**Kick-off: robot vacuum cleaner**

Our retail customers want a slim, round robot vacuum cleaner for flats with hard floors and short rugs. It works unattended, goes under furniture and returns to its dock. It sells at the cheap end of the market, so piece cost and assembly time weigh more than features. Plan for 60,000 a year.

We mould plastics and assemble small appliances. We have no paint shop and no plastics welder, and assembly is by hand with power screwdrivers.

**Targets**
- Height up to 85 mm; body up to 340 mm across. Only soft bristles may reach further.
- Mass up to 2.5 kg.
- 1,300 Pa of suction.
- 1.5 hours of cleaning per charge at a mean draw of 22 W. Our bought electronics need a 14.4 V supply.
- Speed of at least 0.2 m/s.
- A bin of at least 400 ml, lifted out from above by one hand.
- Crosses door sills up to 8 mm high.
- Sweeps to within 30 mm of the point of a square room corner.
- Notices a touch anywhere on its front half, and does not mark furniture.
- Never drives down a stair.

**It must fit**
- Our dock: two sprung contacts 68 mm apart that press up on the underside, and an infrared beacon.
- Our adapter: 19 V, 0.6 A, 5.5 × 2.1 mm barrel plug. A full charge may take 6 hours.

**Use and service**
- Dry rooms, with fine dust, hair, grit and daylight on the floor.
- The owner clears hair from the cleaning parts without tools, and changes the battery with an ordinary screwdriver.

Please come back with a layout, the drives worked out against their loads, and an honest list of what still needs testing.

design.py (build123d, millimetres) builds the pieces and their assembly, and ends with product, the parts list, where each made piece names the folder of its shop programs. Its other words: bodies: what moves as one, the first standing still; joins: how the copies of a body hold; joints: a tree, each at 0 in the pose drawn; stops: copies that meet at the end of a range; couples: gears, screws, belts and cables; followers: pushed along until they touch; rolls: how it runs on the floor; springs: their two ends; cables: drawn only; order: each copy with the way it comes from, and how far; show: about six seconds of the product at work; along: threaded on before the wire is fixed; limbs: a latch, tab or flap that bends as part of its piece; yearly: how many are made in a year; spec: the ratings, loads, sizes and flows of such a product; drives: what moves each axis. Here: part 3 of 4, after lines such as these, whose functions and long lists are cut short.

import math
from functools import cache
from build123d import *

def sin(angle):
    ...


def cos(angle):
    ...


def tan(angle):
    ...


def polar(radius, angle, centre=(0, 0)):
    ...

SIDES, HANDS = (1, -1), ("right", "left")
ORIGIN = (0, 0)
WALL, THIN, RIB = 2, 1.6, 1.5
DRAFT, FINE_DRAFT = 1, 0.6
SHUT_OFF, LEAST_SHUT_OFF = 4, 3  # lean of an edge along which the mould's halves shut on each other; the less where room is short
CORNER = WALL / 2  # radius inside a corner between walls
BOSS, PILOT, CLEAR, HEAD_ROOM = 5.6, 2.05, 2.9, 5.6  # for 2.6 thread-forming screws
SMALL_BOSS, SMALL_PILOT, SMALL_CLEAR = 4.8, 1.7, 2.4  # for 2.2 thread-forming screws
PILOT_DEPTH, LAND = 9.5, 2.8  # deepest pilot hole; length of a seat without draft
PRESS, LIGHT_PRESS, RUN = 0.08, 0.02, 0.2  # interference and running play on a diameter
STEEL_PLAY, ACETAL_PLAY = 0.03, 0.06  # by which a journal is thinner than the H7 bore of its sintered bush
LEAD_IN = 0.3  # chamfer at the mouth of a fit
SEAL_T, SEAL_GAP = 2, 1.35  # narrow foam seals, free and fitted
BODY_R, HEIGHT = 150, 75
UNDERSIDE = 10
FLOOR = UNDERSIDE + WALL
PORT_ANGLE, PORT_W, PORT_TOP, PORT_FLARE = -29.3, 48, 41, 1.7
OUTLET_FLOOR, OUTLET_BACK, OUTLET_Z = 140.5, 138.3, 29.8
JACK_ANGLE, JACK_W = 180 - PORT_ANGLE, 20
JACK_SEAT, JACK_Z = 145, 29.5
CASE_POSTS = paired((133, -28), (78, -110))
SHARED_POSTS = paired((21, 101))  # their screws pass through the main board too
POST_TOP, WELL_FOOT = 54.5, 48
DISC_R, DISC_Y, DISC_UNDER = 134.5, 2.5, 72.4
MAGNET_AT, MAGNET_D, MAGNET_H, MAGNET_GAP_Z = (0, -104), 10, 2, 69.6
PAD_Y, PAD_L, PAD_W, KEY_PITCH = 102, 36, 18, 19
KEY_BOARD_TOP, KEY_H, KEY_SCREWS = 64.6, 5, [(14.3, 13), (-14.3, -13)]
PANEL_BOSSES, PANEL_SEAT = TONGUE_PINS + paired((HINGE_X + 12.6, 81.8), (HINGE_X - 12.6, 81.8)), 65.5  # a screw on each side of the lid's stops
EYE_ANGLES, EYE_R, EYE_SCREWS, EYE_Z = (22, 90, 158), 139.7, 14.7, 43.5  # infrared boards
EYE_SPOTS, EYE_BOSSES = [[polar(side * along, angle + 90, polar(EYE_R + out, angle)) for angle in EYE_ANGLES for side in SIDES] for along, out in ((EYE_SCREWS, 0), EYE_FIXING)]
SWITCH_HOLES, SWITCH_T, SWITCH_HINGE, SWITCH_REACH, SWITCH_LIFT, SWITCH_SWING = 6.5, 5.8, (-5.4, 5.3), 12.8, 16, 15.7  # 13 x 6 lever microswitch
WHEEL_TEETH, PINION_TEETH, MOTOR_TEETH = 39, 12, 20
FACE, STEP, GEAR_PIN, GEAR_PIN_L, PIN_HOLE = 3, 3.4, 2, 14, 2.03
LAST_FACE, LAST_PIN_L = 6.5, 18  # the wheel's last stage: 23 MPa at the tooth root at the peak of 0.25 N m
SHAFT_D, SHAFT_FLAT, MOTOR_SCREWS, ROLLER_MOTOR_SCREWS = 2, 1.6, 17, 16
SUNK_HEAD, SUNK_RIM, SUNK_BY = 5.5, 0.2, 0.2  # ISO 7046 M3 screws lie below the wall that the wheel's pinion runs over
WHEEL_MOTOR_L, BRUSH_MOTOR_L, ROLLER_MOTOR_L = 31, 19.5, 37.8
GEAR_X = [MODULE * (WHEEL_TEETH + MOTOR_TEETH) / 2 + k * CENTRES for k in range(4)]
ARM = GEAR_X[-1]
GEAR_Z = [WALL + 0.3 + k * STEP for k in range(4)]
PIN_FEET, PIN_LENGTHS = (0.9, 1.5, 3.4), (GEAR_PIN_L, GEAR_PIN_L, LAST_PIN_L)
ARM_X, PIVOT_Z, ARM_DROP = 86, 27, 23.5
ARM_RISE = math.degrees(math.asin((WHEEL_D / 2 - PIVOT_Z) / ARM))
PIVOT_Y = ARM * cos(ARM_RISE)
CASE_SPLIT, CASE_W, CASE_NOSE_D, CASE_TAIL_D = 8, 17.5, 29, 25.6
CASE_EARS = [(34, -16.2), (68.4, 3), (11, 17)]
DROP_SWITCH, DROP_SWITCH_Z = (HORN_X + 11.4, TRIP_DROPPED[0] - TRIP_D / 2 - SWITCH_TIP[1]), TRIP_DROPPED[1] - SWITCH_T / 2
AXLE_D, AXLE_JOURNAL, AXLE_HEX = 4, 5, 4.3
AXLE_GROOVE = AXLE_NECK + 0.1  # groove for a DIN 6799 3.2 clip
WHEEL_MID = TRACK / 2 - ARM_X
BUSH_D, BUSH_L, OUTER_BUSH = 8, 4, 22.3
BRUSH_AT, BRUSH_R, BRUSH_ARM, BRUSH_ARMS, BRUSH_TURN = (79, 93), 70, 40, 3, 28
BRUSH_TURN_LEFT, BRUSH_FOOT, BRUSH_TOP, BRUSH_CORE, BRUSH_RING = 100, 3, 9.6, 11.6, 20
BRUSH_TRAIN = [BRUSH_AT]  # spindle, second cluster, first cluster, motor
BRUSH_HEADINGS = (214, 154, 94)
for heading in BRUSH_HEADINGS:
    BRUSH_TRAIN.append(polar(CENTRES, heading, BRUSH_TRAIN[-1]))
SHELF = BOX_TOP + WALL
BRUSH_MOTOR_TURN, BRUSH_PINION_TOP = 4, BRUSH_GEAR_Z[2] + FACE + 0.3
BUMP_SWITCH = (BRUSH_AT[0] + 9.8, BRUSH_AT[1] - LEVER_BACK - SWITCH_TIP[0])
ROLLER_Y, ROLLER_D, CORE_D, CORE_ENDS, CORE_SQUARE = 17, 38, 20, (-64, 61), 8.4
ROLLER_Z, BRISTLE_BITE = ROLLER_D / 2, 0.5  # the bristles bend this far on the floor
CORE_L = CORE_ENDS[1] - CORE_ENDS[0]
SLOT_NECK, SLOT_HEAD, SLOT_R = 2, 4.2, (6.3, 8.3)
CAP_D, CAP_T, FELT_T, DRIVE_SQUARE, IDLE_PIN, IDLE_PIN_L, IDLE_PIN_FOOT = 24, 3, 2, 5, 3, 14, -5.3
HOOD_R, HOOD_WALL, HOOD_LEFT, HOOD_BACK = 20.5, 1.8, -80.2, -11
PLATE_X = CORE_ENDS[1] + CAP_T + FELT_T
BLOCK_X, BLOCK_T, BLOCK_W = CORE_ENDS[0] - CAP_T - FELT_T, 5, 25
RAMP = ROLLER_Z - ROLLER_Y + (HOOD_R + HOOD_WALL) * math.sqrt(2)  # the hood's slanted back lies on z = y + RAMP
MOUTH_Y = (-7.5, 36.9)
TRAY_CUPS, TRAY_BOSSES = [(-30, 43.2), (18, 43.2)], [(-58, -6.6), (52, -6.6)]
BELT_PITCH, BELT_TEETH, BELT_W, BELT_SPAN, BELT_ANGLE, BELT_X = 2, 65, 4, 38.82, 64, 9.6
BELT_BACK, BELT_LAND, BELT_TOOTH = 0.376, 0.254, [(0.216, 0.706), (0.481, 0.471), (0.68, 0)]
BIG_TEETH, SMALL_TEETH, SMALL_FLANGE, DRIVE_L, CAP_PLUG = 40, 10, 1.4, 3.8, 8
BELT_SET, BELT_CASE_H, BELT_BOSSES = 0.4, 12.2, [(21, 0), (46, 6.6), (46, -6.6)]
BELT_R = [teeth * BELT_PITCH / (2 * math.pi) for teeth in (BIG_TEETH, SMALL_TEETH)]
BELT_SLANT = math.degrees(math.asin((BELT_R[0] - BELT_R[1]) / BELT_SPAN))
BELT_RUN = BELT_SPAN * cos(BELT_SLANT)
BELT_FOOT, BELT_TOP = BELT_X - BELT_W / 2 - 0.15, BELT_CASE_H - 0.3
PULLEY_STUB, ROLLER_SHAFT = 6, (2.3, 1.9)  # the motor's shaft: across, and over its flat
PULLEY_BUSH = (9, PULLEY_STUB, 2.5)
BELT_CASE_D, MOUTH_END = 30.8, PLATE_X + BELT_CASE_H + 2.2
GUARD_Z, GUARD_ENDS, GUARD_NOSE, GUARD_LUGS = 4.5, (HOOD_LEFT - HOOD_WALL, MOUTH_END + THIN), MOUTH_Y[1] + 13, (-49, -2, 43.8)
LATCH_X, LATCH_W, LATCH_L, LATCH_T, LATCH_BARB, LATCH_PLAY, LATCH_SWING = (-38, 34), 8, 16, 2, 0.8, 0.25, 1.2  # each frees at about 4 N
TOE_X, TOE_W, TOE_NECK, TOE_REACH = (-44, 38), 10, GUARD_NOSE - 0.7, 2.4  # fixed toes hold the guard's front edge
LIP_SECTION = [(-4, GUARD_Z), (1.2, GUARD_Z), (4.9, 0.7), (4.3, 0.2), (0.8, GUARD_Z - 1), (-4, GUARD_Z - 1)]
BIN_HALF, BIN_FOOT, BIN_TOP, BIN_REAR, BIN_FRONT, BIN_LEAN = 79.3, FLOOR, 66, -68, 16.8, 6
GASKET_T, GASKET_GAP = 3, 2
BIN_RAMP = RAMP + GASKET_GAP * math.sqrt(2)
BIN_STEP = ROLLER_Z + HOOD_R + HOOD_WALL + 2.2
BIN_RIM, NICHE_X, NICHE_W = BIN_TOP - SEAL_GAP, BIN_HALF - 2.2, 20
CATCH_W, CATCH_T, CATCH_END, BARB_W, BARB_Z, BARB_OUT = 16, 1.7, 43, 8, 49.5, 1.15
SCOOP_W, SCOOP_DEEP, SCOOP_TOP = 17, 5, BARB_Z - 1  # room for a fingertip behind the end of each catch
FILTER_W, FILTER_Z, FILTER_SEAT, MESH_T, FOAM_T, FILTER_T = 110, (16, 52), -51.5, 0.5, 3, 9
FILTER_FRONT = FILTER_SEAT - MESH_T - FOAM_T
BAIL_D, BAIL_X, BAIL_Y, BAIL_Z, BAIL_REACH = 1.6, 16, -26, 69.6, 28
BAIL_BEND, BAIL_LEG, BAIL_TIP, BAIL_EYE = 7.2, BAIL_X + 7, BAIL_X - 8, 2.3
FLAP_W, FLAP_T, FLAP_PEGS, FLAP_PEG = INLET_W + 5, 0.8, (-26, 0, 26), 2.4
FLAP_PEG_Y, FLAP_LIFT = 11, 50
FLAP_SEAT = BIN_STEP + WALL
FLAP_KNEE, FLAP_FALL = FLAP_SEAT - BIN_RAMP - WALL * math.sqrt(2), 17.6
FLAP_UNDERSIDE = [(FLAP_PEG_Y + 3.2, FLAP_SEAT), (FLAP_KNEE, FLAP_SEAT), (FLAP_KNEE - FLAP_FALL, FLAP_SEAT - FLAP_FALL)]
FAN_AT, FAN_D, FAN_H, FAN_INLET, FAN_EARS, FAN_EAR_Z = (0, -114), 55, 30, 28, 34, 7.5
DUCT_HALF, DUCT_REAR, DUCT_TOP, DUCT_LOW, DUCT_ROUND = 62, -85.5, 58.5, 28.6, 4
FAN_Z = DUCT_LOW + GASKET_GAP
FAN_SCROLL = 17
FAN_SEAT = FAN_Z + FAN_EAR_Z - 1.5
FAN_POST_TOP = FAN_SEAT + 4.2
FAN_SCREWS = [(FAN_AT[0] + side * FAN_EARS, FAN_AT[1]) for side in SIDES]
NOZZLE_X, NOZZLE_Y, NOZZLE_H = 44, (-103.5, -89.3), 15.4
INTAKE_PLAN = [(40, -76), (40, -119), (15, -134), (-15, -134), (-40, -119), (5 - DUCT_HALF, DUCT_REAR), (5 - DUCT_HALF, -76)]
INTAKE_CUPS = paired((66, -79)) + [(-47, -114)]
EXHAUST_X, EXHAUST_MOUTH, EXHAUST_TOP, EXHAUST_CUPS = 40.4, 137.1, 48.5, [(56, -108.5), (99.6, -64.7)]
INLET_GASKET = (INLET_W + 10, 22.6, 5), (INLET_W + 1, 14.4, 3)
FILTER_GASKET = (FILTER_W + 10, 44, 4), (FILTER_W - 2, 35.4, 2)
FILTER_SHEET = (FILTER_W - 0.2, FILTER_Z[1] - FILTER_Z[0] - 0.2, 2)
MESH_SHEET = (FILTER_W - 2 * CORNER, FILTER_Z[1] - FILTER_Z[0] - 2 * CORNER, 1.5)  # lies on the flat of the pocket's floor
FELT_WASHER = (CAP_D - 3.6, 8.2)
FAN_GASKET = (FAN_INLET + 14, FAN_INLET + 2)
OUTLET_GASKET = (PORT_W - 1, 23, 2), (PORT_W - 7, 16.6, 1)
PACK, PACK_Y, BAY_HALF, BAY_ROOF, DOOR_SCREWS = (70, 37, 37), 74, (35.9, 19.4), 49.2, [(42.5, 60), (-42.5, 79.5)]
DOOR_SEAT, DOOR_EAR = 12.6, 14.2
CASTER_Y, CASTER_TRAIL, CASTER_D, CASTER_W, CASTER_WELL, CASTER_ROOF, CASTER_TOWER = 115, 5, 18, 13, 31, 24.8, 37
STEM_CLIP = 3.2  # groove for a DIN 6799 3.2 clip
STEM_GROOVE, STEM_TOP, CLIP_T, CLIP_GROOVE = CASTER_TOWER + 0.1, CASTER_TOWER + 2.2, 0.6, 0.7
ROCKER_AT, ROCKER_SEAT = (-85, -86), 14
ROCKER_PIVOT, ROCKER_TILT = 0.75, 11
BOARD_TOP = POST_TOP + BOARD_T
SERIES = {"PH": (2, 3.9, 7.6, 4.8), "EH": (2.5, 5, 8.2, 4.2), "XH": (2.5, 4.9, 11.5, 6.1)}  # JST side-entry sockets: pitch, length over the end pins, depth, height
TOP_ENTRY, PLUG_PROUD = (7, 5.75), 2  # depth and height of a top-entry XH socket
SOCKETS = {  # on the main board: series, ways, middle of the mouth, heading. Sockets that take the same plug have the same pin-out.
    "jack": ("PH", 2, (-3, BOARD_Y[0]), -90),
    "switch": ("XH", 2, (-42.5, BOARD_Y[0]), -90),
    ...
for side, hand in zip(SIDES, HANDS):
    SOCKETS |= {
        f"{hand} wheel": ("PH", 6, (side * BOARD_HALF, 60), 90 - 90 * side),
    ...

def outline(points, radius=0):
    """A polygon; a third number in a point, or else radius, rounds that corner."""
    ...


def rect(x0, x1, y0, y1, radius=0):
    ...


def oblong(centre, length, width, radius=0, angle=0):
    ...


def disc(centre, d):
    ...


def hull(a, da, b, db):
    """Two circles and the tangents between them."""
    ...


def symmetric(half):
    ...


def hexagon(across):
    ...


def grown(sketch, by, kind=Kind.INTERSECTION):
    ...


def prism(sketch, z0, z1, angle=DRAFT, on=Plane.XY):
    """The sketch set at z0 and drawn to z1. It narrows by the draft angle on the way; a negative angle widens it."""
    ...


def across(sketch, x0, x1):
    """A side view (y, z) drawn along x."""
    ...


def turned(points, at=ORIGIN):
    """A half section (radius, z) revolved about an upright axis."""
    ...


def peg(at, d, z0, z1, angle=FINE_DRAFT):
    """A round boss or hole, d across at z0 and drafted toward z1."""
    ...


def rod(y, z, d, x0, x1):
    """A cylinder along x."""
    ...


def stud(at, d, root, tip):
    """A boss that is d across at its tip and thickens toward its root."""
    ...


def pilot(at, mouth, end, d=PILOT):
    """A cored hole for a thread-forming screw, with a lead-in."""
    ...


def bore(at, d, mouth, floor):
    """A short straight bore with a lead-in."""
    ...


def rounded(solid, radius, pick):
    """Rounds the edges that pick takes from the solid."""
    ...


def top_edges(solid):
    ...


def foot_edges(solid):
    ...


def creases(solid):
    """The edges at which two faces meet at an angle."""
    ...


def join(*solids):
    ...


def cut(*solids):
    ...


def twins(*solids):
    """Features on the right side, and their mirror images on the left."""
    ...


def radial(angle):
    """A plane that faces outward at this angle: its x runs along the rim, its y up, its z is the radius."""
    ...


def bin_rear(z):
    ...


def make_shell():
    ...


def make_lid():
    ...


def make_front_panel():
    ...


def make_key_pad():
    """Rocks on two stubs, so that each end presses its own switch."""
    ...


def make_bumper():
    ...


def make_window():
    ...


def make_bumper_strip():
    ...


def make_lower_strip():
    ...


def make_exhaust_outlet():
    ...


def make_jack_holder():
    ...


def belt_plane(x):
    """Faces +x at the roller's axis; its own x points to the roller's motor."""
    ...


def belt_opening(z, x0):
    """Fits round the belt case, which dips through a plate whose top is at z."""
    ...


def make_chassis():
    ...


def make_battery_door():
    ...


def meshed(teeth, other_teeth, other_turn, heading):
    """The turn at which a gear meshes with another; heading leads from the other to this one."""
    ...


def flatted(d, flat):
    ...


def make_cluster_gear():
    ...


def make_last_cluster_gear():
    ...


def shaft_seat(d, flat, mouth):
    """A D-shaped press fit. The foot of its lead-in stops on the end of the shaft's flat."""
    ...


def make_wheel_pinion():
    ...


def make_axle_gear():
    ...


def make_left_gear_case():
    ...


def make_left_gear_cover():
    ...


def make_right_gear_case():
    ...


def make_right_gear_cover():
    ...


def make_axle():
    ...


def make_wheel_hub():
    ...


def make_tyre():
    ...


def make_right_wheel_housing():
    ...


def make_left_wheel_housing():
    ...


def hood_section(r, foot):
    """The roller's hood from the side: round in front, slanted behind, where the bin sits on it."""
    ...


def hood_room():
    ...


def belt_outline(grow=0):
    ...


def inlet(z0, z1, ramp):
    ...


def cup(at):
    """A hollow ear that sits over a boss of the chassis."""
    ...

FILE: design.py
@cache
def make_brush_tray():
    side = belt_plane(PLATE_X)
    hood = across(hood_section(HOOD_R + HOOD_WALL, FLOOR), -90, PLATE_X + WALL) & prism(rect(HOOD_LEFT - HOOD_WALL, 90, -30, 60), FLOOR, 50, 0.5)
    with BuildPart() as room:
        join(hood_room())
        cut(*[prism(hull(at, BOSS, (at[0], -12), BOSS), FLOOR, 45, -0.5) for at in TRAY_BOSSES])
    with BuildPart() as tray:
        join(rounded(hood, CORNER + HOOD_WALL, lambda solid: solid.faces().sort_by(Axis.X)[0].edges() - foot_edges(solid)), prism(belt_outline(), 0, BELT_CASE_H, FINE_DRAFT, side), *[cup(at)[0] for at in TRAY_CUPS])
        cut(room.part, inlet(20, 45, RAMP - 1), side.location * rounded(prism(belt_outline(-1.5), WALL, BELT_CASE_H, -FINE_DRAFT), CORNER, foot_edges), *[hole for at in TRAY_CUPS for hole in cup(at)[1]])
        join(side.location * peg(ORIGIN, 20, WALL, 6), *[side.location * stud(at, SMALL_BOSS, WALL, BELT_CASE_H) for at in BELT_BOSSES])
        cut(side.location * bore(ORIGIN, 16 - PRESS / 2, 6, 1), side.location * peg(ORIGIN, 13.6, -1, 2, 0))  # seat of a 688 bearing
        for y, d in [(0, 10.1)] + [(end * ROLLER_MOTOR_SCREWS / 2, 2.8) for end in SIDES]:  # face of a 385 motor, slotted so that the belt can be set
            cut(prism(hull((BELT_SPAN - BELT_SET, y), d, (BELT_SPAN + BELT_SET, y), d), 0, WALL, 0, side))
        cut(*[side.location * pilot(at, BELT_CASE_H, WALL, SMALL_PILOT) for at in BELT_BOSSES], *[pilot(at, FLOOR, FLOOR + 10) for at in TRAY_BOSSES])
    return tray.part


@cache
def make_belt_cover():
    top = BELT_CASE_H + THIN
    with BuildPart() as cover:
        join(prism(belt_outline(-0.1), BELT_CASE_H, top, 0), peg(ORIGIN, PULLEY_BUSH[0] + 3.4, top, top + 2))
        cut(bore(ORIGIN, PULLEY_BUSH[0] - PRESS, BELT_CASE_H, BELT_CASE_H + PULLEY_BUSH[2]), *[peg(at, SMALL_CLEAR, 0, top, 0) for at in BELT_BOSSES])
    return cover.part


def pulley_teeth(teeth):
    r = teeth * BELT_PITCH / (2 * math.pi) - BELT_LAND - 0.03
    with BuildSketch() as wheel:
        Circle(r)
        with PolarLocations(r, teeth):
            add(outline([(0.3, -0.8), (0.3, 0.8), (-0.45, 0.52), (-0.75, 0.24), (-0.75, -0.24), (-0.45, -0.52)]), mode=Mode.SUBTRACT)
    return wheel.sketch


@cache
def make_roller_pulley():
    """z runs outward from the tray's end plate."""
    with BuildPart() as pulley:
        join(prism(pulley_teeth(BIG_TEETH), BELT_FOOT, BELT_TOP, 0), peg(ORIGIN, 26.8, BELT_FOOT - 1, BELT_FOOT, 0), peg(ORIGIN, 10.4, 6, BELT_FOOT, 0))
        cut(turned([(4.2, BELT_TOP), (10.2, BELT_TOP), (10, BELT_FOOT + 0.8), (4.4, BELT_FOOT + 0.8)]))
        join(peg(ORIGIN, 8 + PRESS / 2, 6 - LAND, 6, 0), peg(ORIGIN, 8 + PRESS / 2, 6 - LAND, -FELT_T), peg(ORIGIN, PULLEY_STUB - ACETAL_PLAY, BELT_TOP, BELT_CASE_H + THIN + 0.6, 0))
        join(prism(oblong(ORIGIN, DRIVE_SQUARE, DRIVE_SQUARE, 0.5), -FELT_T, -FELT_T - DRIVE_L, DRAFT))
        cut(peg(ORIGIN, 3.4, BELT_CASE_H + THIN + 0.6, -FELT_T))
    return pulley.part


@cache
def make_motor_pulley():
    with BuildPart() as pulley:
        join(prism(pulley_teeth(SMALL_TEETH), BELT_FOOT, BELT_TOP, 0), peg(ORIGIN, 8.6, BELT_FOOT - SMALL_FLANGE, BELT_FOOT, 0))
        cut(*shaft_seat(*ROLLER_SHAFT, BELT_FOOT - SMALL_FLANGE))
    return pulley.part


def t_root(grow):
    """Half of the T by which a blade or bristle strip sits in the core."""
    return [(SLOT_R[0] - grow, SLOT_HEAD / 2 + grow), (SLOT_R[1] + grow, SLOT_HEAD / 2 + grow), (SLOT_R[1] + grow, SLOT_NECK / 2 + grow), (CORE_D / 2 + 0.4, SLOT_NECK / 2 + grow)]


BLADE_SECTION = symmetric(t_root(-0.05) + [(ROLLER_D / 2 - 0.05, 0.5)])


def core_section():
    with BuildSketch() as section:
        Circle(CORE_D / 2)
        Rectangle(CORE_SQUARE, CORE_SQUARE, mode=Mode.SUBTRACT)
        with PolarLocations(0, 4):
            add(outline(symmetric(t_root(0))), mode=Mode.SUBTRACT)
    return section.sketch


@cache
def make_roller_core():
    with BuildPart() as core:
        extrude(core_section(), CORE_L)
    return core.part


@cache
def make_blade():
    with BuildPart() as blade:
        extrude(outline(BLADE_SECTION), CORE_L, dir=(0, 0, 1))
    return blade.part


def roller_cap():
    """z = 0 is the end of the core. The rim is a labyrinth round the felt washer."""
    r, plug = CAP_D / 2, oblong(ORIGIN, CORE_SQUARE + PRESS, CORE_SQUARE + PRESS, 0.6)
    flange = turned([(0, 0), (r, 0), (r - 0.1, CAP_T + 1.5), (r - 1.4, CAP_T + 1.5), (r - 1.5, CAP_T), (0, CAP_T)])
    return [flange, prism(plug, 0, 0.8 - CAP_PLUG, 0), prism(plug, 0.8 - CAP_PLUG, -CAP_PLUG, 25)]  # the plug ends in a lead-in


@cache
def make_drive_cap():
    with BuildPart() as cap:
        join(*roller_cap())
        cut(prism(oblong(ORIGIN, DRIVE_SQUARE + 0.1, DRIVE_SQUARE + 0.1, 0.4), CAP_T, -6.4, FINE_DRAFT))
    return cap.part


@cache
def make_idle_cap():
    with BuildPart() as cap:
        join(*roller_cap(), peg(ORIGIN, 8, CAP_T, CAP_T + FELT_T - 0.2, 0))
        cut(bore(ORIGIN, IDLE_PIN - STEEL_PLAY - LIGHT_PRESS, CAP_T + FELT_T - 0.2, IDLE_PIN_FOOT))
    return cap.part


def idle_pin_section():
    r = (IDLE_PIN - STEEL_PLAY) / 2
    return [(0, 0), (r - 0.2, 0), (r, 0.2), (r, IDLE_PIN_L - 0.2), (r - 0.2, IDLE_PIN_L), (0, IDLE_PIN_L)]


@cache
def make_idle_pin():
    """Knurled where it sits in the cap."""
    with BuildPart() as pin:
        join(turned(idle_pin_section()))
    return pin.part


def washer(outer, inner, t):
    with BuildPart() as ring:
        with BuildSketch():
            Circle(outer / 2)
            Circle(inner / 2, mode=Mode.SUBTRACT)
        extrude(amount=t)
    return ring.part


@cache
def make_felt_washer():
    return washer(*FELT_WASHER, FELT_T)


@cache
def make_bearing_block():
    """Lies between the hood's guides, on the guard. y is up, z points away from the roller."""
    with BuildPart() as block:
        with BuildSketch() as face:
            add(rect(-BLOCK_W / 2, BLOCK_W / 2, GUARD_Z + THIN - ROLLER_Z, 30, 1))
            Circle(HOOD_R - 0.1, mode=Mode.INTERSECT)
        join(prism(face.sketch, 0, BLOCK_T))
        cut(prism(grown(face.sketch, -THIN) - disc(ORIGIN, 9.4), BLOCK_T, THIN), bore(ORIGIN, 6 - PRESS / 2, 0, BUSH_L))
    return block.part


def guard_section(inset):
    low, rear, front = GUARD_Z + inset, MOUTH_Y[0], MOUTH_Y[1]
    nose = [(GUARD_NOSE - 2.7 * inset, UNDERSIDE)] if inset else [(GUARD_NOSE - 0.5, UNDERSIDE - 0.8), (GUARD_NOSE, UNDERSIDE)]
    return outline([(rear - 7.5 + 2 * inset, UNDERSIDE), (rear - 1.5 + inset / 3, low), (front + 1.5 - inset / 3, low), *nose])


def guard_form(inset):
    left, right = GUARD_ENDS
    return across(guard_section(inset), left - 1, right + 1) & prism(rect(left + inset, right - inset, -30, 60), UNDERSIDE, 0)


def latches():
    """Each latch: its x, and the way from its root to its tip. Both hook over the rear edge of the mouth."""
    return [(x, math.copysign(1, x)) for x in LATCH_X]


def guard_windows():
    """The cavity reaches through these, under the barbs and the toes."""
    edge = MOUTH_Y[0]
    barbs = [rect(x - LATCH_W / 2 - 0.2, x + LATCH_W / 2 + 0.2, edge - LATCH_BARB - 0.3, edge + LATCH_PLAY - 0.1) for x in LATCH_X]
    toes = [rect(x - TOE_W / 2 - 0.2, x + TOE_W / 2 + 0.2, TOE_NECK, TOE_NECK + TOE_REACH + 0.3) for x in TOE_X]
    low, high = GUARD_Z - 1.6, FLOOR + 0.1
    return [prism(plan, high, low, -LEAST_SHUT_OFF) for plan in barbs] + [prism(plan, low, high, 0.5) for plan in toes]


def latch_slots():
    edge = MOUTH_Y[0]
    plans = [rect(*sorted((x - end * LATCH_L, x + end * (LATCH_W / 2 + 1.2))), edge - LATCH_BARB - 0.3, edge + LATCH_PLAY + LATCH_T + LATCH_SWING) for x, end in latches()]
    return [prism(plan, GUARD_Z, GUARD_Z + WALL, 0) for plan in plans]


@cache
def make_brush_guard():
    """A closed frame whose ramps also lead a sill past the belt case. Two toes go into the floor in front, then two latches snap in behind.

    Nothing stands under its skid face, and the drag of forward travel pushes the latches shut."""
    floor, top, (rear, front) = GUARD_Z + THIN, UNDERSIDE - 0.3, MOUTH_Y
    tab, arm_y = BLOCK_X - BLOCK_T - 0.15, (rear + LATCH_PLAY, rear + LATCH_PLAY + LATCH_T)
    stop = arm_y[1] + LATCH_SWING
    barb = [(arm_y[1], floor), (rear - LATCH_BARB, floor), (rear - LATCH_BARB, FLOOR + 0.4), (arm_y[0], FLOOR + 2.2), (arm_y[0] + 0.9, FLOOR + 2.2), (arm_y[1] - 0.2, FLOOR), (arm_y[1] - 0.05, top)]
    toe = [(TOE_NECK - WALL, UNDERSIDE), (TOE_NECK + TOE_REACH, UNDERSIDE), (TOE_NECK + TOE_REACH, FLOOR + 1), (TOE_NECK + TOE_REACH - 0.8, FLOOR + 1.7), (TOE_NECK - WALL + 0.1, FLOOR + 1.7)]
    with BuildPart() as guard:
        join(guard_form(0))
        hollow = rounded(guard_form(THIN), CORNER, lambda solid: solid.edges() - top_edges(solid))
        cut(hollow - [prism(rect(x - TOE_W / 2 - 1, x + TOE_W / 2 + 1, GUARD_NOSE - 7, GUARD_NOSE), UNDERSIDE, GUARD_Z, -DRAFT) for x in TOE_X])  # solid under the toes' slots
        cut(*[prism(plan, GUARD_Z, floor + CORNER, 0) for plan in (rect(CORE_ENDS[0] - 1, CORE_ENDS[1] + 1, ROLLER_Y - 15, ROLLER_Y + 15), belt_opening(floor, PLATE_X - 0.4))])
        join(prism(rect(tab - 1.8, tab, ROLLER_Y - 6, ROLLER_Y + 6), floor, 17, FINE_DRAFT))  # keeps the roller on its drive square
        join(prism(rect(CORE_ENDS[0] - 1, MOUTH_END + 0.5, stop + 0.1, stop + 0.1 + RIB), floor, top, FINE_DRAFT))  # stiffens the rear rail, and stops the latches
        cut(*latch_slots())
        for x, end in latches():  # a spring arm with a barb; a fingertip reaches it through a notch in the rear ramp
            cut(prism(rect(*sorted((x - end * 9, x + end * (LATCH_W / 2 + 1.2))), rear - 9, rear - 0.5), GUARD_Z, UNDERSIDE, 0))
            spring_arm = rect(*sorted((x - end * (LATCH_L + 3), x + end * LATCH_W / 2)), *arm_y)
            join(prism(spring_arm, GUARD_Z + 0.4, floor, 0), prism(spring_arm, floor, top, FINE_DRAFT))
            join(across(outline(barb), x - LATCH_W, x + LATCH_W) & prism(oblong((x, rear), LATCH_W, 8), floor, 20, FINE_DRAFT))
        join(*[across(outline(toe), x - TOE_W, x + TOE_W) & prism(oblong((x, TOE_NECK), TOE_W, 10), UNDERSIDE, 20, FINE_DRAFT) for x in TOE_X])
        join(*[prism(oblong((x, y), 7, THIN), floor, FLOOR - 0.6, FINE_DRAFT) for x in GUARD_LUGS for y in (rear + 0.95, front - 0.95)])  # lugs in the mouth take the drag, both ways
        cut(*guard_windows())
    return guard.part


@cache
def make_guard_lip():
    with BuildPart() as lip:
        join(across(outline(LIP_SECTION), *CORE_ENDS))
    return lip.part


# ---------------------------------------------------------------- bin and air path

def niches(grow):
    """A channel in each side of the bin holds a catch of the cover, outside the seal."""
    return [oblong((side * (NICHE_X + 5), BAIL_Y), 10 + 2 * grow, NICHE_W + 2 * grow) for side in SIDES]


def bin_rim(inset):
    return rect(inset - BIN_HALF, BIN_HALF - inset, bin_rear(BIN_TOP) + inset, BIN_FRONT - inset, max(4 - inset, 0)) - niches(inset)

def bin_block(inset, kink_round=0):
    """The bin with square edges, before its niches."""
    ramp, step, knee = BIN_RAMP + inset * math.sqrt(2), BIN_STEP + inset, HOOD_BACK - GASKET_GAP - inset
    foot, top = BIN_FOOT + inset, BIN_TOP + 1
    side = [(bin_rear(foot) + inset, foot), (knee - 0.3, foot), (knee, knee + ramp, kink_round), (step - ramp, step, kink_round), (30, step), (30, top), (bin_rear(top) + inset, top)]
    return across(outline(side), -90, 90) & prism(rect(inset - BIN_HALF, BIN_HALF - inset, -90, BIN_FRONT - inset), BIN_TOP, 0)


def bin_hollows(grow):
    """The right niche, and the finger scoop in it."""
    scoop = oblong((NICHE_X, BAIL_Y), 2 * (SCOOP_DEEP + grow), SCOOP_W + 2 * grow)
    return prism(niches(grow)[0], BIN_TOP, 0, -DRAFT), prism(scoop, SCOOP_TOP + grow, 0, -DRAFT)


@cache
def bin_room():
    inset = WALL + CORNER
    with BuildPart() as room:
        join(bin_block(inset))
        cut(*twins(*bin_hollows(inset)), filter_house(CORNER))
        offset(amount=CORNER, kind=Kind.ARC)
    return room.part


def bin_outside():
    inset, land = WALL + CORNER, FILTER_GASKET[0][0] / 2
    niche, scoop = bin_hollows(0)
    heel = [(BIN_REAR, BIN_FOOT), (BIN_REAR + 2 * inset, BIN_FOOT), (bin_rear(BIN_FOOT + 2 * inset), BIN_FOOT + 2 * inset)]
    with BuildPart() as outside:
        join(bin_block(inset, inset + WALL))
        offset(amount=inset, kind=Kind.ARC)
        split(bisect_by=Plane.XY.offset(BIN_RIM), keep=Keep.BOTTOM)
        join(across(outline(heel), -land, land))  # a square heel, for the filter's gasket
        cut(*twins(rounded(niche, CORNER, lambda solid: solid.edges() - top_edges(solid) - foot_edges(solid)), rounded(scoop, CORNER, lambda solid: solid.edges() - foot_edges(solid))))
    return outside.part


def filter_pocket(grow, y0, y1):
    """Drawn along y; it widens toward the rear."""
    return prism(rect(-FILTER_W / 2 - grow, FILTER_W / 2 + grow, FILTER_Z[0] - grow, FILTER_Z[1] + grow, 2), -y0, -y1, -FINE_DRAFT, Plane.XZ)


def filter_house(grow=0):
    half = FILTER_W / 2 + WALL + grow
    return prism(rect(-half, half, -95, FILTER_SEAT + 2.1 + grow, 2 + grow), BIN_FOOT, FILTER_Z[1] + 1.8 + grow, FINE_DRAFT)


def catch_window():
    return across(rect(BAIL_Y - BARB_W / 2 - 0.3, BAIL_Y + BARB_W / 2 + 0.3, BARB_Z, BARB_Z + 5), NICHE_X - 0.2, BIN_HALF + 3)


def ramp_plane(ramp, y):
    """On a 45 degree face z = y + ramp, facing up and back; its y runs up the slope."""
    return Plane((0, y, y + ramp), x_dir=(1, 0, 0), z_dir=(0, -1, 1))


@cache
def make_bin():
    with BuildPart() as room:
        join(bin_room())
        cut(*[peg((x, FLAP_PEG_Y), FLAP_PEG, BIN_STEP, FLAP_SEAT + 2.8, 0) for x in FLAP_PEGS])
    with BuildPart() as dirt_bin:
        join(bin_outside())
        barb = outline([(NICHE_X - 1, BARB_Z), (NICHE_X + BARB_OUT, BARB_Z), (NICHE_X + BARB_OUT, BARB_Z + 0.8), (NICHE_X - 1, BARB_Z + 5)])
        join(*twins(prism(barb, -BAIL_Y - BARB_W / 2, -BAIL_Y + BARB_W / 2, 0, Plane.XZ)))
        cut(room.part, rounded(filter_pocket(0, FILTER_SEAT, -80), CORNER, lambda solid: solid.faces().sort_by(Axis.Y)[-1].edges()))
        cut(Pos(0, -2.2) * inlet(20, 50, BIN_RAMP + 3.2))
        with BuildSketch(Plane.XZ.offset(-FILTER_SEAT)):  # grille in front of the filter
            with Locations((0, sum(FILTER_Z) / 2)):
                with GridLocations(13, 16, 8, 2):
                    RectangleRounded(10.6, 13.6, 1)
        extrude(amount=-2.4, mode=Mode.SUBTRACT)
    return dirt_bin.part


@cache
def make_bin_cover():
    """The shut lid lies just over its two ears, and so keeps the bin on its gaskets."""
    top = BIN_TOP + WALL
    ear = hull((BAIL_Y, BAIL_Z), 2 * (DISC_UNDER - 0.15 - BAIL_Z), (BAIL_Y, BIN_TOP - 2), 7.5) & rect(-90, 90, top, 80)
    with BuildPart() as cover:
        join(prism(rect(-BIN_HALF, BIN_HALF, bin_rear(BIN_TOP), BIN_FRONT, 4), BIN_TOP, top, 0))
        join(prism(bin_rim(2.6) - bin_rim(2.6 + THIN), BIN_TOP - 3, BIN_TOP, 0))  # lap
        join(*twins(prism(oblong((NICHE_X + RUN + CATCH_T / 2, BAIL_Y), CATCH_T, CATCH_W), BIN_TOP, CATCH_END, 0.5) - catch_window()))
        join(*twins(across(ear, BAIL_X - 3, BAIL_X)))
        cut(rod(BAIL_Y, BAIL_Z, BAIL_EYE, -BAIL_X, BAIL_X))
        join(*[prism(oblong((0, BAIL_Y + end * BAIL_REACH), 20, 1.6), top, BAIL_Z - BAIL_D / 2, 0) for end in SIDES])  # the folded handle lies on either rib
    return cover.part


@cache
def make_bin_handle():
    with BuildPart() as handle:
        with BuildLine() as wire:
            FilletPolyline((BAIL_TIP, 0), (BAIL_LEG, 0), (BAIL_LEG, -BAIL_REACH), (-BAIL_LEG, -BAIL_REACH), (-BAIL_LEG, 0), (-BAIL_TIP, 0), radius=BAIL_BEND)
        with BuildSketch(Plane.YZ.offset(BAIL_TIP)):
            Circle(BAIL_D / 2)
        sweep(path=wire.line)
    return handle.part


def sheet(shape, t):
    with BuildPart() as flat:
        extrude(shape, t, dir=(0, 0, 1))
    return flat.part


@cache
def make_inlet_flap():
    """Its thick edge is stretched over three pegs; its leaf lies on the inlet until the air lifts it."""
    (back, _), _, (tip, low) = FLAP_UNDERSIDE
    lift, edge = FLAP_T * math.sqrt(2), FLAP_SEAT + 2
    section = FLAP_UNDERSIDE + [(tip, low + lift), (FLAP_KNEE + 2 - lift, edge), (back, edge)]
    with BuildPart() as flap:
        join(across(outline(section), -FLAP_W / 2, FLAP_W / 2))
        cut(*[peg((x, FLAP_PEG_Y), FLAP_PEG - 0.5, FLAP_SEAT, edge, 0) for x in FLAP_PEGS])
    return flap.part


@cache
def make_inlet_gasket():
    return sheet(oblong(ORIGIN, *INLET_GASKET[0]) - oblong(ORIGIN, *INLET_GASKET[1]), GASKET_T)


@cache
def make_filter_gasket():
    return sheet(oblong(ORIGIN, *FILTER_GASKET[0]) - oblong(ORIGIN, *FILTER_GASKET[1]), GASKET_T)


def cover_seal_outline():
    return bin_rim(0.1) - bin_rim(2.5)


@cache
def make_cover_seal():
    return sheet(cover_seal_outline(), SEAL_T)


def duct_seal_outline():
    foot = rect(-DUCT_HALF, DUCT_HALF, DUCT_REAR, -60, DUCT_ROUND) - rect(-90, 90, duct_front(FLOOR), 0) + intake_plan()
    return grown(foot, -0.3) - grown(foot, -2.8)


@cache
def make_duct_seal():
    return sheet(duct_seal_outline(), SEAL_T)


@cache
def make_outlet_gasket():
    return sheet(oblong(ORIGIN, *OUTLET_GASKET[0]) - oblong(ORIGIN, *OUTLET_GASKET[1]), SEAL_T)


@cache
def make_fan_gasket():
    return washer(*FAN_GASKET, GASKET_T)


@cache
def make_filter_mesh():
    return sheet(oblong(ORIGIN, *MESH_SHEET), MESH_T)


@cache
def make_filter_foam():
    return sheet(oblong(ORIGIN, *FILTER_SHEET), FOAM_T)


def duct_front(z):
    return bin_rear(z) - GASKET_GAP / cos(BIN_LEAN)


def intake_plan():
    return outline([(x, y, DUCT_ROUND if y < DUCT_REAR else 0) for x, y in INTAKE_PLAN])


def intake_form(inset):
    top, low = DUCT_TOP - inset, DUCT_LOW - inset
    side = outline([(duct_front(FLOOR) - inset, FLOOR), (duct_front(top) - inset, top), (-100, top), (-100, FLOOR)])
    tower = across(side, -70, 70) & prism(rect(inset - DUCT_HALF, DUCT_HALF - inset, DUCT_REAR + inset, -60, DUCT_ROUND - inset), FLOOR, DUCT_TOP)
    tunnel = prism(grown(intake_plan(), -inset) if inset else intake_plan(), FLOOR, low)
    radius = CORNER + WALL - inset
    with BuildPart() as form:  # outside, the front stays flat to its edges for the filter's gasket
        join(rounded(tower, radius, lambda solid: creases(solid) - foot_edges(solid) if inset else top_edges(solid).sort_by(Axis.Y)[:-1]))
        join(rounded(tunnel, radius, lambda solid: top_edges(solid).sort_by(Axis.Y)[:-3]))
        if not inset:  # where the tunnel leaves the tower
            behind = form.edges().filter_by(lambda edge: abs(edge.center().Y - DUCT_REAR) < 1 and abs(edge.center().X) < DUCT_HALF - 2 * DUCT_ROUND)
            fillet(behind.filter_by_position(Axis.Z, FLOOR + 1, DUCT_LOW + 1), CORNER)
    return form.part


def intake_grille():
    with BuildSketch() as windows:
        with Locations((0, sum(FILTER_Z) / 2 + 0.4)):
            with GridLocations(18, 17.6, 6, 2):
                RectangleRounded(16, 15.6, 1)
    return prism(windows.sketch, 60, 80, 0, Plane.XZ) & across(outline([(duct_front(0) + 1, 0), (duct_front(60) + 1, 60), (duct_front(60) - WALL - 0.5, 60), (duct_front(0) - WALL - 0.5, 0)]), -70, 70)


@cache
def make_intake_duct():
    with BuildPart() as duct:
        join(intake_form(0), *[cup(at)[0] for at in INTAKE_CUPS])
        join(*[stud(at, BOSS + 0.4, DUCT_LOW - CORNER, FAN_SEAT) for at in FAN_SCREWS], *[peg(at, 3.9, FAN_SEAT, FAN_POST_TOP, 0) for at in FAN_SCREWS])
        cut(intake_form(WALL), intake_grille(), peg(FAN_AT, FAN_INLET + 2, DUCT_LOW - WALL, DUCT_LOW, 0), *[hole for at in INTAKE_CUPS for hole in cup(at)[1]])
        cut(*[pilot(at, FAN_POST_TOP, DUCT_LOW, SMALL_PILOT) for at in FAN_SCREWS])
        cut(prism(oblong(FAN_AT, 200, 200), 0, FLOOR + SEAL_GAP, 0))  # its cups stand on their bosses and leave this gap for the seal
    return duct.part


def exhaust_form(inset):
    mouth = polar(EXHAUST_MOUTH, PORT_ANGLE)
    ends = [polar(side * (PORT_W / 2 - 1), PORT_ANGLE + 90, mouth) for side in SIDES]
    plan = outline([(EXHAUST_X, DUCT_REAR - 0.3, 0), (78, DUCT_REAR - 0.3, 12), (94, -78, 12), (122, -42.2, 4), (*ends[0], 0), (*ends[1], 0), (86, -99, 25), (EXHAUST_X, -107.4, 0)])
    form = prism(grown(plan, -inset) if inset else plan, FLOOR, EXHAUST_TOP - inset, FINE_DRAFT)
    form &= prism(rect(EXHAUST_X + inset, BODY_R, -BODY_R, 0), FLOOR, HEIGHT, LEAST_SHUT_OFF)  # the wall round the blower's nozzle leans
    return rounded(form, CORNER + WALL - inset, lambda solid: top_edges(solid).sort_by(Axis.X)[1:])  # all but the edge over the blower's nozzle


def outlet_notch():
    return prism(oblong(polar(EXHAUST_MOUTH, PORT_ANGLE), 8, PORT_W - 7, 0, PORT_ANGLE), FLOOR, OUTLET_Z + OUTLET_GASKET[1][1] / 2, LEAST_SHUT_OFF)


@cache
def make_exhaust_duct():
    with BuildPart() as duct:
        join(exhaust_form(0), *[cup(at)[0] for at in EXHAUST_CUPS])
        cut(exhaust_form(WALL), *[hole for at in EXHAUST_CUPS for hole in cup(at)[1]])
        cut(prism(rect(38, 46, NOZZLE_Y[0] - 0.6, NOZZLE_Y[1] + 0.6), FLOOR, FAN_Z + NOZZLE_H + 0.3, FINE_DRAFT), outlet_notch())
    return duct.part


# ---------------------------------------------------------------- bought parts

@cache
def screw(d, length, head_d, head_h, point):
    """A pan head screw with a cross recess; point is the length of its tapered end."""
    tip = 0.1 * d if point > 1 else d / 2 - point
    with BuildPart() as fastener:
        join(turned([(0, -length), (tip, -length), (d / 2, point - length), (d / 2, 0), (head_d / 2, 0), (head_d / 2, head_h * 0.55), (head_d * 0.33, head_h), (0, head_h)]))
        cut(*[prism(oblong(ORIGIN, head_d * 0.52, d * 0.22, 0, angle), head_h * 0.4, head_h, 0) for angle in (0, 90)])
    return fastener.part


@cache
def sunk_screw(d, length):
    """A countersunk screw with a cross recess; z = 0 is the top of its head."""
    r, head = d / 2, SUNK_HEAD / 2
    with BuildPart() as fastener:
        join(turned([(0, -length), (r - 0.3, -length), (r, 0.3 - length), (r, r - head - SUNK_RIM), (head, -SUNK_RIM), (head, 0), (0, 0)]))
        cut(*[prism(oblong(ORIGIN, 2.8, 0.7, 0, angle), -1.3, 0, 0) for angle in (0, 90)])
    return fastener.part


def tapping(d, length):
    return screw(d, length, round(1.89 * d, 1), 0.83 * d, 0.8 * d)


def machine_screw(d, length):
    return screw(d, length, min(2 * d, 5.6), 0.8 * d, 0.12 * d)


@cache
def dowel(d, length):
    with BuildPart() as pin:
        Cylinder(d / 2, length, align=(Align.CENTER, Align.CENTER, Align.MIN))
        chamfer(pin.edges().filter_by(GeomType.CIRCLE), 0.2)
    return pin.part


@cache
def ring(outer, inner, t):
    return washer(outer, inner, t)


@cache
def e_clip(groove, outer):
    with BuildPart() as clip:
        join(washer(outer, groove, CLIP_T))
        cut(prism(outline([(0, -0.42 * groove), (outer, -0.6 * groove), (outer, 0.6 * groove), (0, 0.42 * groove)]), 0, CLIP_T, 0))
    return clip.part


def motor_can(d, length, cap, boss_d, boss_h, shaft, screws, thread, tabs):
    with BuildPart() as can:
        join(turned([(0, 0), (d / 2, 0, 0.9), (d / 2, cap - length), (d / 2 - 0.5, cap - length), (d / 2 - 0.5, -length), (0, -length)]), peg(ORIGIN, boss_d, 0, boss_h, 0))
        join(*[prism(oblong((side * d / 3, 0), 0.4, 2.4), -length, -length - tabs, 0) for side in SIDES])
        cut(peg(ORIGIN, shaft + 0.04, -length, boss_h, 0), *[peg((side * screws / 2, 0), thread, 0, -4, 0) for side in SIDES])
    return can.part


def motor_shaft(d, flat, tail, gear_foot, tip):
    """Its flat ends where the gear on it is to stop."""
    flat_from = gear_foot + LEAD_IN
    with BuildPart() as shaft:
        join(peg(ORIGIN, d, tail, flat_from, 0), prism(flatted(d, flat), flat_from, tip, 0))
        chamfer(shaft.edges().group_by(Axis.Z)[-1], 0.2)
    return shaft.part


@cache
def make_wheel_motor():
    """370 motor with a Hall encoder board and its socket on the tail."""
    tail = -WHEEL_MOTOR_L - 2.5
    with BuildPart() as motor:
        join(motor_can(24.4, WHEEL_MOTOR_L, 3, 6.45, 1.7, SHAFT_D, MOTOR_SCREWS, 3, 2.5), Pos(0, 0, tail - 1.2) * washer(22, 4, 1.2))
        join(*[prism(oblong(polar(8, angle), 1.6, 3, 0, angle), tail - 1.2, tail - 4, 0) for angle in (45, -45)], prism(oblong((-8.6, 0), 3.2, 9), tail - 1.2, tail - 5.5, 0))
    return motor.part


@cache
def make_wheel_motor_rotor():
    tail = -WHEEL_MOTOR_L - 4.2
    with BuildPart() as rotor:
        join(motor_shaft(SHAFT_D, SHAFT_FLAT, tail, GEAR_Z[0], 6.4), peg(ORIGIN, 12, tail, tail - 3, 0))
    return rotor.part


@cache
def make_brush_motor():
    return motor_can(32, BRUSH_MOTOR_L, 3, 6.15, 1.6, SHAFT_D, MOTOR_SCREWS, 2, 2.5)


@cache
def make_brush_motor_rotor():
    return motor_shaft(SHAFT_D, SHAFT_FLAT, -BRUSH_MOTOR_L, SHELF - BRUSH_PINION_TOP, 8.4)


@cache
def make_roller_motor():
    return motor_can(27.7, ROLLER_MOTOR_L, 5.5, 10, 2, ROLLER_SHAFT[0], ROLLER_MOTOR_SCREWS, 2.5, 4)


@cache
def make_roller_motor_rotor():
    return motor_shaft(*ROLLER_SHAFT, -ROLLER_MOTOR_L, BELT_FOOT - SMALL_FLANGE, 11.8)


@cache
def make_blower():
    """Volute, nozzle, two ears, and the brushless motor with its driver on top. The inlet faces down."""
    y0, y1 = [y - FAN_AT[1] for y in NOZZLE_Y]
    with BuildPart() as blower:
        join(turned([(0, 0), (FAN_D / 2, 0, 2), (FAN_D / 2, FAN_SCROLL, 3), (17, FAN_SCROLL), (17, FAN_H, 1.5), (0, FAN_H)]), prism(rect(0, NOZZLE_X, y0, y1), 0, NOZZLE_H, 0))
        join(prism(hull((-FAN_EARS, 0), 11, (FAN_EARS, 0), 11), FAN_EAR_Z, FAN_EAR_Z + 1.5, 0))
        cut(peg(ORIGIN, FAN_D - 3, 2.2, FAN_SCROLL - 1.6, 0), prism(rect(0, NOZZLE_X, y0 + 1.2, y1 - 1.2), 2.2, NOZZLE_H - 1.2, 0), peg(ORIGIN, FAN_INLET, 0, 3, 0))
        cut(peg(ORIGIN, 3.04, 0, FAN_H - 2, 0), *[peg((side * FAN_EARS, 0), 6, 0, FAN_H, 0) for side in SIDES])
    return blower.part


@cache
def make_impeller():
    with BuildSketch() as blade:
        with BuildLine():
            inner = ThreePointArc(polar(11, 0), polar(17, 28), polar(22, 62))
            outer = ThreePointArc(polar(11, -6), polar(17, 23.5), polar(22, 58))
            Line(inner @ 0, outer @ 0)
            Line(inner @ 1, outer @ 1)
        make_face()
    with BuildPart() as impeller:
        join(turned([(0, 8), (2.5, 8), (8, 13.4), (22.5, 13.4), (22.5, 14.8), (1.5, 14.8), (1.5, FAN_H - 2.2), (0, FAN_H - 2.2)]), Pos(0, 0, 2.8) * washer(45, FAN_INLET, 1.2))
        with PolarLocations(0, 7):
            add(prism(blade.sketch, 3.8, 13.6, 0))
    return impeller.part


@cache
def make_grommet():
    with BuildPart() as grommet:
        join(turned([(2, 0), (4.5, 0, 0.5), (4.5, 1.5), (3, 1.5), (3, 3), (4.5, 3), (4.5, 4.5, 0.5), (2, 4.5)]))
    return grommet.part


@cache
def make_battery():
    length, width, height = PACK
    with BuildPart() as pack:
        join(across(oblong((0, height / 2), width, height, 9), -length / 2, length / 2))
        fillet(pack.faces().filter_by(Axis.X).edges(), 1.5)
    return pack.part


@cache
def make_filter():
    """Pleated paper in a frame. Finger and thumb pinch the fin down its middle; back to front, the fin meets a bar of the grille."""
    back, inset = FILTER_FRONT - FILTER_T, SEAL_GAP + 1.3
    half = FILTER_W / 2 - inset
    zigzag = [(k * half / 24 - half, FILTER_FRONT - 1.2 - k % 2 * (FILTER_T - 2)) for k in range(49)]
    with BuildPart() as cartridge:
        join(filter_pocket(-SEAL_GAP, FILTER_SEAT, back) - filter_pocket(-inset - 0.2, FILTER_SEAT, -80) - prism(rect(-70, 70, FILTER_FRONT, 0), 0, 70, 0))
        join(prism(outline(zigzag + [(x, y + 0.9) for x, y in reversed(zigzag)]), FILTER_Z[0] + inset, FILTER_Z[1] - inset, 0))
        low, high = FILTER_Z[0] + inset - 0.5, FILTER_Z[1] - inset + 0.5
        join(across(outline([(back + 1.5, low), (back + 1.5, high), (bin_rear(high) + RUN, high, 2), (bin_rear(low) + RUN, low, 2)]), -THIN / 2, THIN / 2))
    return cartridge.part


@cache
def make_filter_edge():
    with BuildPart() as edge:
        join(filter_pocket(SEAL_T - SEAL_GAP, FILTER_SEAT, FILTER_FRONT - FILTER_T + 1) - filter_pocket(-SEAL_GAP, FILTER_SEAT, -80) - prism(rect(-70, 70, FILTER_FRONT - 1, 0), 0, 70, 0))
    return edge.part


@cache
def make_bristle_strip():
    tufts, pitch, first = 22, 5, 11  # the ends stay clear of the side brushes
    with BuildPart() as strip:
        extrude(outline(symmetric(t_root(-0.05))), CORE_L, dir=(0, 0, 1))
        join(*[Solid.make_cone(0.9, 1.7, ROLLER_D / 2 + BRISTLE_BITE - CORE_D / 2 - 0.2, Plane((CORE_D / 2 + 0.2, 0, first + k * pitch), z_dir=(1, 0, 0))) for k in range(tufts)])
    return strip.part


def belt_point(s, out):
    """The point s along the belt from the top of the large pulley, out from its pitch line."""
    big, small = BELT_R
    wrap = small * math.radians(180 - 2 * BELT_SLANT)
    if s < BELT_RUN:
        return polar(s, -BELT_SLANT, polar(big + out, 90 - BELT_SLANT))
    if s < BELT_RUN + wrap:
        return polar(small + out, 90 - BELT_SLANT - math.degrees((s - BELT_RUN) / small), (BELT_SPAN, 0))
    if s < 2 * BELT_RUN + wrap:
        return polar(s - BELT_RUN - wrap, 180 + BELT_SLANT, polar(small + out, BELT_SLANT - 90, (BELT_SPAN, 0)))
    return polar(big + out, BELT_SLANT - 90 - math.degrees((s - 2 * BELT_RUN - wrap) / big))


@cache
def make_belt():
    half = [(u, -BELT_LAND - depth) for u, depth in BELT_TOOTH]
    teeth = [belt_point((k + 0.5) * BELT_PITCH + u, out) for k in range(BELT_TEETH) for u, out in [(-u, out) for u, out in reversed(half)] + half]
    with BuildPart() as belt:
        with BuildSketch(Plane.XY.offset(BELT_X - BELT_W / 2)):
            add(hull(ORIGIN, 2 * (BELT_R[0] + BELT_BACK), (BELT_SPAN, 0), 2 * (BELT_R[1] + BELT_BACK)))
            add(outline(teeth), mode=Mode.SUBTRACT)
        extrude(amount=BELT_W)
    return belt.part


@cache
def make_microswitch():
    with BuildPart() as case:
        join(prism(rect(-6.4, 6.4, -1.5, 5, 0.4), 0, SWITCH_T, 0), *[prism(oblong((x, -3.25), 0.5, 3.5), 2.3, 3.5, 0) for x in (-5.08, 0, 5.08)])
        join(peg(SWITCH_HINGE, 1.9, 0, 1.2, 0), peg(SWITCH_HINGE, 1.9, 4.6, SWITCH_T, 0))  # ears for the lever's pin
        cut(*[peg((side * SWITCH_HOLES / 2, 0), 2.1, 0, SWITCH_T, 0) for side in SIDES], peg(SWITCH_HINGE, 1.3, 0.5, 5.3, 0))
    return case.part


@cache
def make_switch_lever():
    with BuildPart() as lever:
        join(peg(ORIGIN, 1.2, 0.6, 5.2, 0), prism(rect(0, SWITCH_REACH, -0.15, 0.15), 1.3, 4.5, 0))
    return lever.part


@cache
def make_key_switch():
    with BuildPart() as body:
        join(prism(oblong(ORIGIN, 6, 6), 0, 3.5, 0), *[prism(oblong((0, y), 9, 0.7), 0, 0.3, 0) for y in (-2.25, 2.25)])
        cut(peg(ORIGIN, 3.6, 2.2, 4, 0))
    return body.part


@cache
def make_key_button():
    with BuildPart() as button:
        join(peg(ORIGIN, 3.5, 2.7, KEY_H, 0))
    return button.part


@cache
def make_power_switch():
    with BuildPart() as housing:
        join(prism(oblong(ORIGIN, 15, 10.5, 1), 0, 1.5, 0), prism(oblong(ORIGIN, 13.2, 8.2), -10.5, 0, 0), *[prism(oblong((x, 0), 0.8, 2.8), -16.5, -10.5, 0) for x in (0, 5)])
        join(*twins(prism(outline([(6.55, -0.8), (7.3, -2.4), (6.55, -6.8)]), -1.9, 1.9, 0, Plane.XZ)))  # snap wedges
        cut(prism(oblong(ORIGIN, 11.2, 6.8), -4, 2, 0), prism(disc((0, ROCKER_PIVOT), 1.3), -3.85, 3.85, 0, Plane.XZ))
    return housing.part


@cache
def make_power_rocker():
    r, top = 5.45, 1.05
    with BuildPart() as rocker:
        join(prism(disc(ORIGIN, 2 * r) & outline([(0, top), (r, top + r * tan(ROCKER_TILT)), (r, -2), (-r, -2), (-r, top + r * tan(ROCKER_TILT))]), -3.25, 3.25, 0, Plane.XZ))
        join(prism(disc(ORIGIN, 1.2), -3.8, 3.8, 0, Plane.XZ))
    return rocker.part


@cache
def connector(series, ways, top_entry=False):
    """A socket with its keyed plug in it. Its mouth lies at the origin and faces +x."""
    pitch, ends, *side_entry = SERIES[series]
    depth, height = TOP_ENTRY if top_entry else side_entry
    half = ((ways - 1) * pitch + ends) / 2
    with BuildPart() as pair:
        join(prism(rect(-depth, 0, -half, half), 0, height, 0), prism(rect(0, PLUG_PROUD, 0.5 - half, half - 0.5), 0.4, height - 0.3, 0))
        cut(prism(rect(-3.5, PLUG_PROUD, 1.6 - half, half - 1.6), height - 0.8, height, 0))  # keyway
        cut(*[prism(oblong((PLUG_PROUD, (k - (ways - 1) / 2) * pitch), 1, 1.3), 1.4, 3.4, 0) for k in range(ways)])
    return pair.part


@cache
def make_jack():
    with BuildPart() as jack:  # takes a 5.5 x 2.1 barrel plug
        join(turned([(0, -13), (3.25, -13), (3.25, -8), (4, -8), (4, 0), (5, 0), (5, 2), (2.9, 2), (2.9, -7.5), (1, -7.5), (1, 0.5), (0, 0.5)]))
    return jack.part


@cache
def make_jack_nut():
    with BuildPart() as nut:
        join(prism(hexagon(13), 0, 4, 0))
        cut(peg(ORIGIN, 8, 0, 4, 0))
    return nut.part


# ---------------------------------------------------------------- where things stand

OVER = Rot(180, 0, 0)  # upside down


def arm(side):
    return Plane((side * ARM_X, PIVOT_Y, PIVOT_Z), x_dir=(0, -cos(ARM_RISE), sin(ARM_RISE)), z_dir=(side, 0, 0)).location


def on_arms(*places):
    return [arm(side) * place for side in SIDES for place in places]


def standing(spots, z):
    return [Pos(*at, z) for at in spots]


def hanging(spots, z):
    return [Pos(*at, z) * OVER for at in spots]


def handed(side, at, z):
    """A place on the right, or turned over to the same place on the left."""
    return Pos(side * at[0], at[1], z) * Rot(0, 90 - 90 * side, 0)


def along_y(x, y, z):
    return Pos(x, y, z) * Rot(-90, 0, 0)


ARM_TURNS = [meshed(WHEEL_TEETH, MOTOR_TEETH, 0, 0)]
for _ in range(3):
    ARM_TURNS.append(meshed(WHEEL_TEETH, PINION_TEETH, ARM_TURNS[-1], 0))
ARM_GEARS = [Pos(x, 0, z) * Rot(0, 0, turn) for x, z, turn in zip(GEAR_X, GEAR_Z, ARM_TURNS)]


def brush_gear(side, stage):
    """Stage 0 is the spindle of a side brush, stage 3 its motor."""
    turn = BRUSH_TURN if side > 0 else BRUSH_TURN_LEFT
    for heading in BRUSH_HEADINGS[:stage]:
        turn = meshed(PINION_TEETH, WHEEL_TEETH, turn, heading if side > 0 else 180 - heading)
    x, y = BRUSH_TRAIN[stage]
    return Pos(side * x, y) * Rot(0, 0, turn)


def brush_motor(side):
    x, y = BRUSH_TRAIN[3]
    return Pos(side * x, y, SHELF) * Rot(0, 0, side * BRUSH_MOTOR_TURN) * OVER


def roller(x):
    return belt_plane(x).location * Rot(0, 0, (90 - BELT_SLANT + 180 / BIG_TEETH) % (360 / BIG_TEETH))


def bump_switch(side):
    return handed(side, BUMP_SWITCH, SHELF + SWITCH_T / 2) * Pos(0, 0, -SWITCH_T / 2)


def drop_switch(side):
    return Pos(side * DROP_SWITCH[0], DROP_SWITCH[1], DROP_SWITCH_Z + SWITCH_T / 2) * Rot(0, 90 + 90 * side, 0) * Pos(0, 0, -SWITCH_T / 2)


def socket(name):
    _, _, at, heading = SOCKETS[name]
    if heading is None:
        return Plane((at[0], at[1] - TOP_ENTRY[1] / 2, POST_TOP - TOP_ENTRY[0]), x_dir=(0, 0, -1), z_dir=(0, 1, 0)).location
    return Pos(*at, BOARD_TOP) * Rot(0, 0, heading)


def sockets(*kind):
    return [socket(name) for name in SOCKETS if SOCKETS[name][:2] == kind]


SWITCH_LEVER = Pos(*SWITCH_HINGE) * Rot(0, 0, SWITCH_LIFT)
BELT_SIDE = belt_plane(PLATE_X).location
ROLLER_MOTOR = BELT_SIDE * Pos(BELT_SPAN, 0)
SMALL_PULLEY = ROLLER_MOTOR * Rot(0, 0, 90 - BELT_SLANT - math.degrees((BELT_PITCH / 2 - BELT_RUN) / BELT_R[1]))
IDLE_END = roller(CORE_ENDS[0]) * OVER
BLOCK = Plane((BLOCK_X, ROLLER_Y, ROLLER_Z), x_dir=(0, -1, 0), z_dir=(-1, 0, 0)).location
CASTER_AXLE = Pos(0, CASTER_Y - CASTER_TRAIL, CASTER_D / 2) * Rot(0, 90, 0)
FILTER_MID = sum(FILTER_Z) / 2
FILTER_FACE = Plane.XZ.location * Pos(0, FILTER_MID, -FILTER_SEAT)
ROCKER = Pos(*ROCKER_AT, ROCKER_SEAT) * OVER
JACK = radial(JACK_ANGLE).location * Pos(0, JACK_Z, JACK_SEAT)
KEYS = [(0, PAD_Y + side * KEY_PITCH / 2) for side in SIDES]


if __name__ == "__main__":
    assembly = Compound(children=[
        Location() * make_chassis(),  # Chassis-1
        Location() * make_shell(),  # Shell-1
        Location() * make_lid(),  # Lid-1
        Location() * make_front_panel(),  # Front panel-1
        Pos(0, PAD_Y) * make_key_pad(),  # Key pad-1
        Location() * make_bumper(),  # Bumper-1
        Location() * make_window(),  # Sensor window-1
        Location() * make_bumper_strip(),  # Bumper strip-1
        Location() * make_lower_strip(),  # Lower strip-1
        radial(PORT_ANGLE).location * make_exhaust_outlet(),  # Exhaust outlet-1
        radial(JACK_ANGLE).location * make_jack_holder(),  # Jack holder-1
        Location() * make_battery_door(),  # Battery door-1
        *[Pos(*MAGNET_AT, z) * dowel(MAGNET_D, MAGNET_H) for z in (MAGNET_GAP_Z, MAGNET_GAP_Z - RUN - MAGNET_H)],  # Magnet
        *[place * tapping(2.6, 10) for place in hanging(CASE_POSTS + SHARED_POSTS, POST_TOP - WALL)],  # Case screw
        *[place * tapping(2.6, 8) for place in hanging(PANEL_BOSSES, PANEL_SEAT - WALL)],  # Panel screw
        *[place * tapping(2.6, 10) for place in hanging(EYE_SPOTS, EYE_Z - WALL)],  # Strip screw
        *[place * tapping(2.6, 8) for place in hanging(DOOR_SCREWS, DOOR_SEAT)],  # Door screw

        arm(1) * make_right_gear_case(),  # Right gear case-1
        arm(1) * make_right_gear_cover(),  # Right gear cover-1
        arm(-1) * make_left_gear_case(),  # Left gear case-1
        arm(-1) * make_left_gear_cover(),  # Left gear cover-1
        Location() * make_right_wheel_housing(),  # Right wheel housing-1
        Location() * make_left_wheel_housing(),  # Left wheel housing-1
        *[arm(side) * Rot(0, 0, 90 * side) * make_wheel_motor() for side in SIDES],  # Wheel motor
        *[place * make_wheel_motor_rotor() for place in on_arms(Location())],  # Wheel motor rotor
        *[place * sunk_screw(3, 5) for place in on_arms(*standing([(0, side * MOTOR_SCREWS / 2) for side in SIDES], WALL - SUNK_BY))],  # Wheel motor screw
        *[place * make_wheel_pinion() for place in on_arms(Pos(0, 0, GEAR_Z[0]))],  # Wheel pinion
        *[place * make_cluster_gear() for place in on_arms(*ARM_GEARS[:2])],  # Wheel cluster gear
        *[place * make_last_cluster_gear() for place in on_arms(ARM_GEARS[2])],  # Last cluster gear
        *[place * dowel(GEAR_PIN, GEAR_PIN_L) for place in on_arms(*[Pos(x, 0, z) for x, z in zip(GEAR_X[:2], PIN_FEET)])],  # Wheel gear pin
        *[place * dowel(GEAR_PIN, LAST_PIN_L) for place in on_arms(Pos(GEAR_X[2], 0, PIN_FEET[2]))],  # Last gear pin

        *[place * make_axle_gear() for place in on_arms(ARM_GEARS[3])],  # Axle gear
        *[place * make_axle() for place in on_arms(Pos(ARM, 0))],  # Axle
        *[place * ring(BUSH_D, AXLE_D, BUSH_L) for place in on_arms(Pos(ARM, 0, WALL))],  # Axle bush
        *[place * ring(BUSH_D, AXLE_JOURNAL, BUSH_L) for place in on_arms(Pos(ARM, 0, OUTER_BUSH))],  # Outer axle bush
        *[arm(side) * Pos(x, -side * y, CASE_SPLIT - WALL) * OVER * tapping(2.2, 8) for side in SIDES for x, y in CASE_EARS],  # Gear case screw
        *[place * make_wheel_hub() for place in on_arms(Pos(ARM, 0, WHEEL_MID))],  # Wheel hub
        *[place * make_tyre() for place in on_arms(Pos(ARM, 0, WHEEL_MID))],  # Tyre
        *[place * e_clip(STEM_CLIP, 7) for place in on_arms(Pos(ARM, 0, AXLE_GROOVE))],  # Axle clip
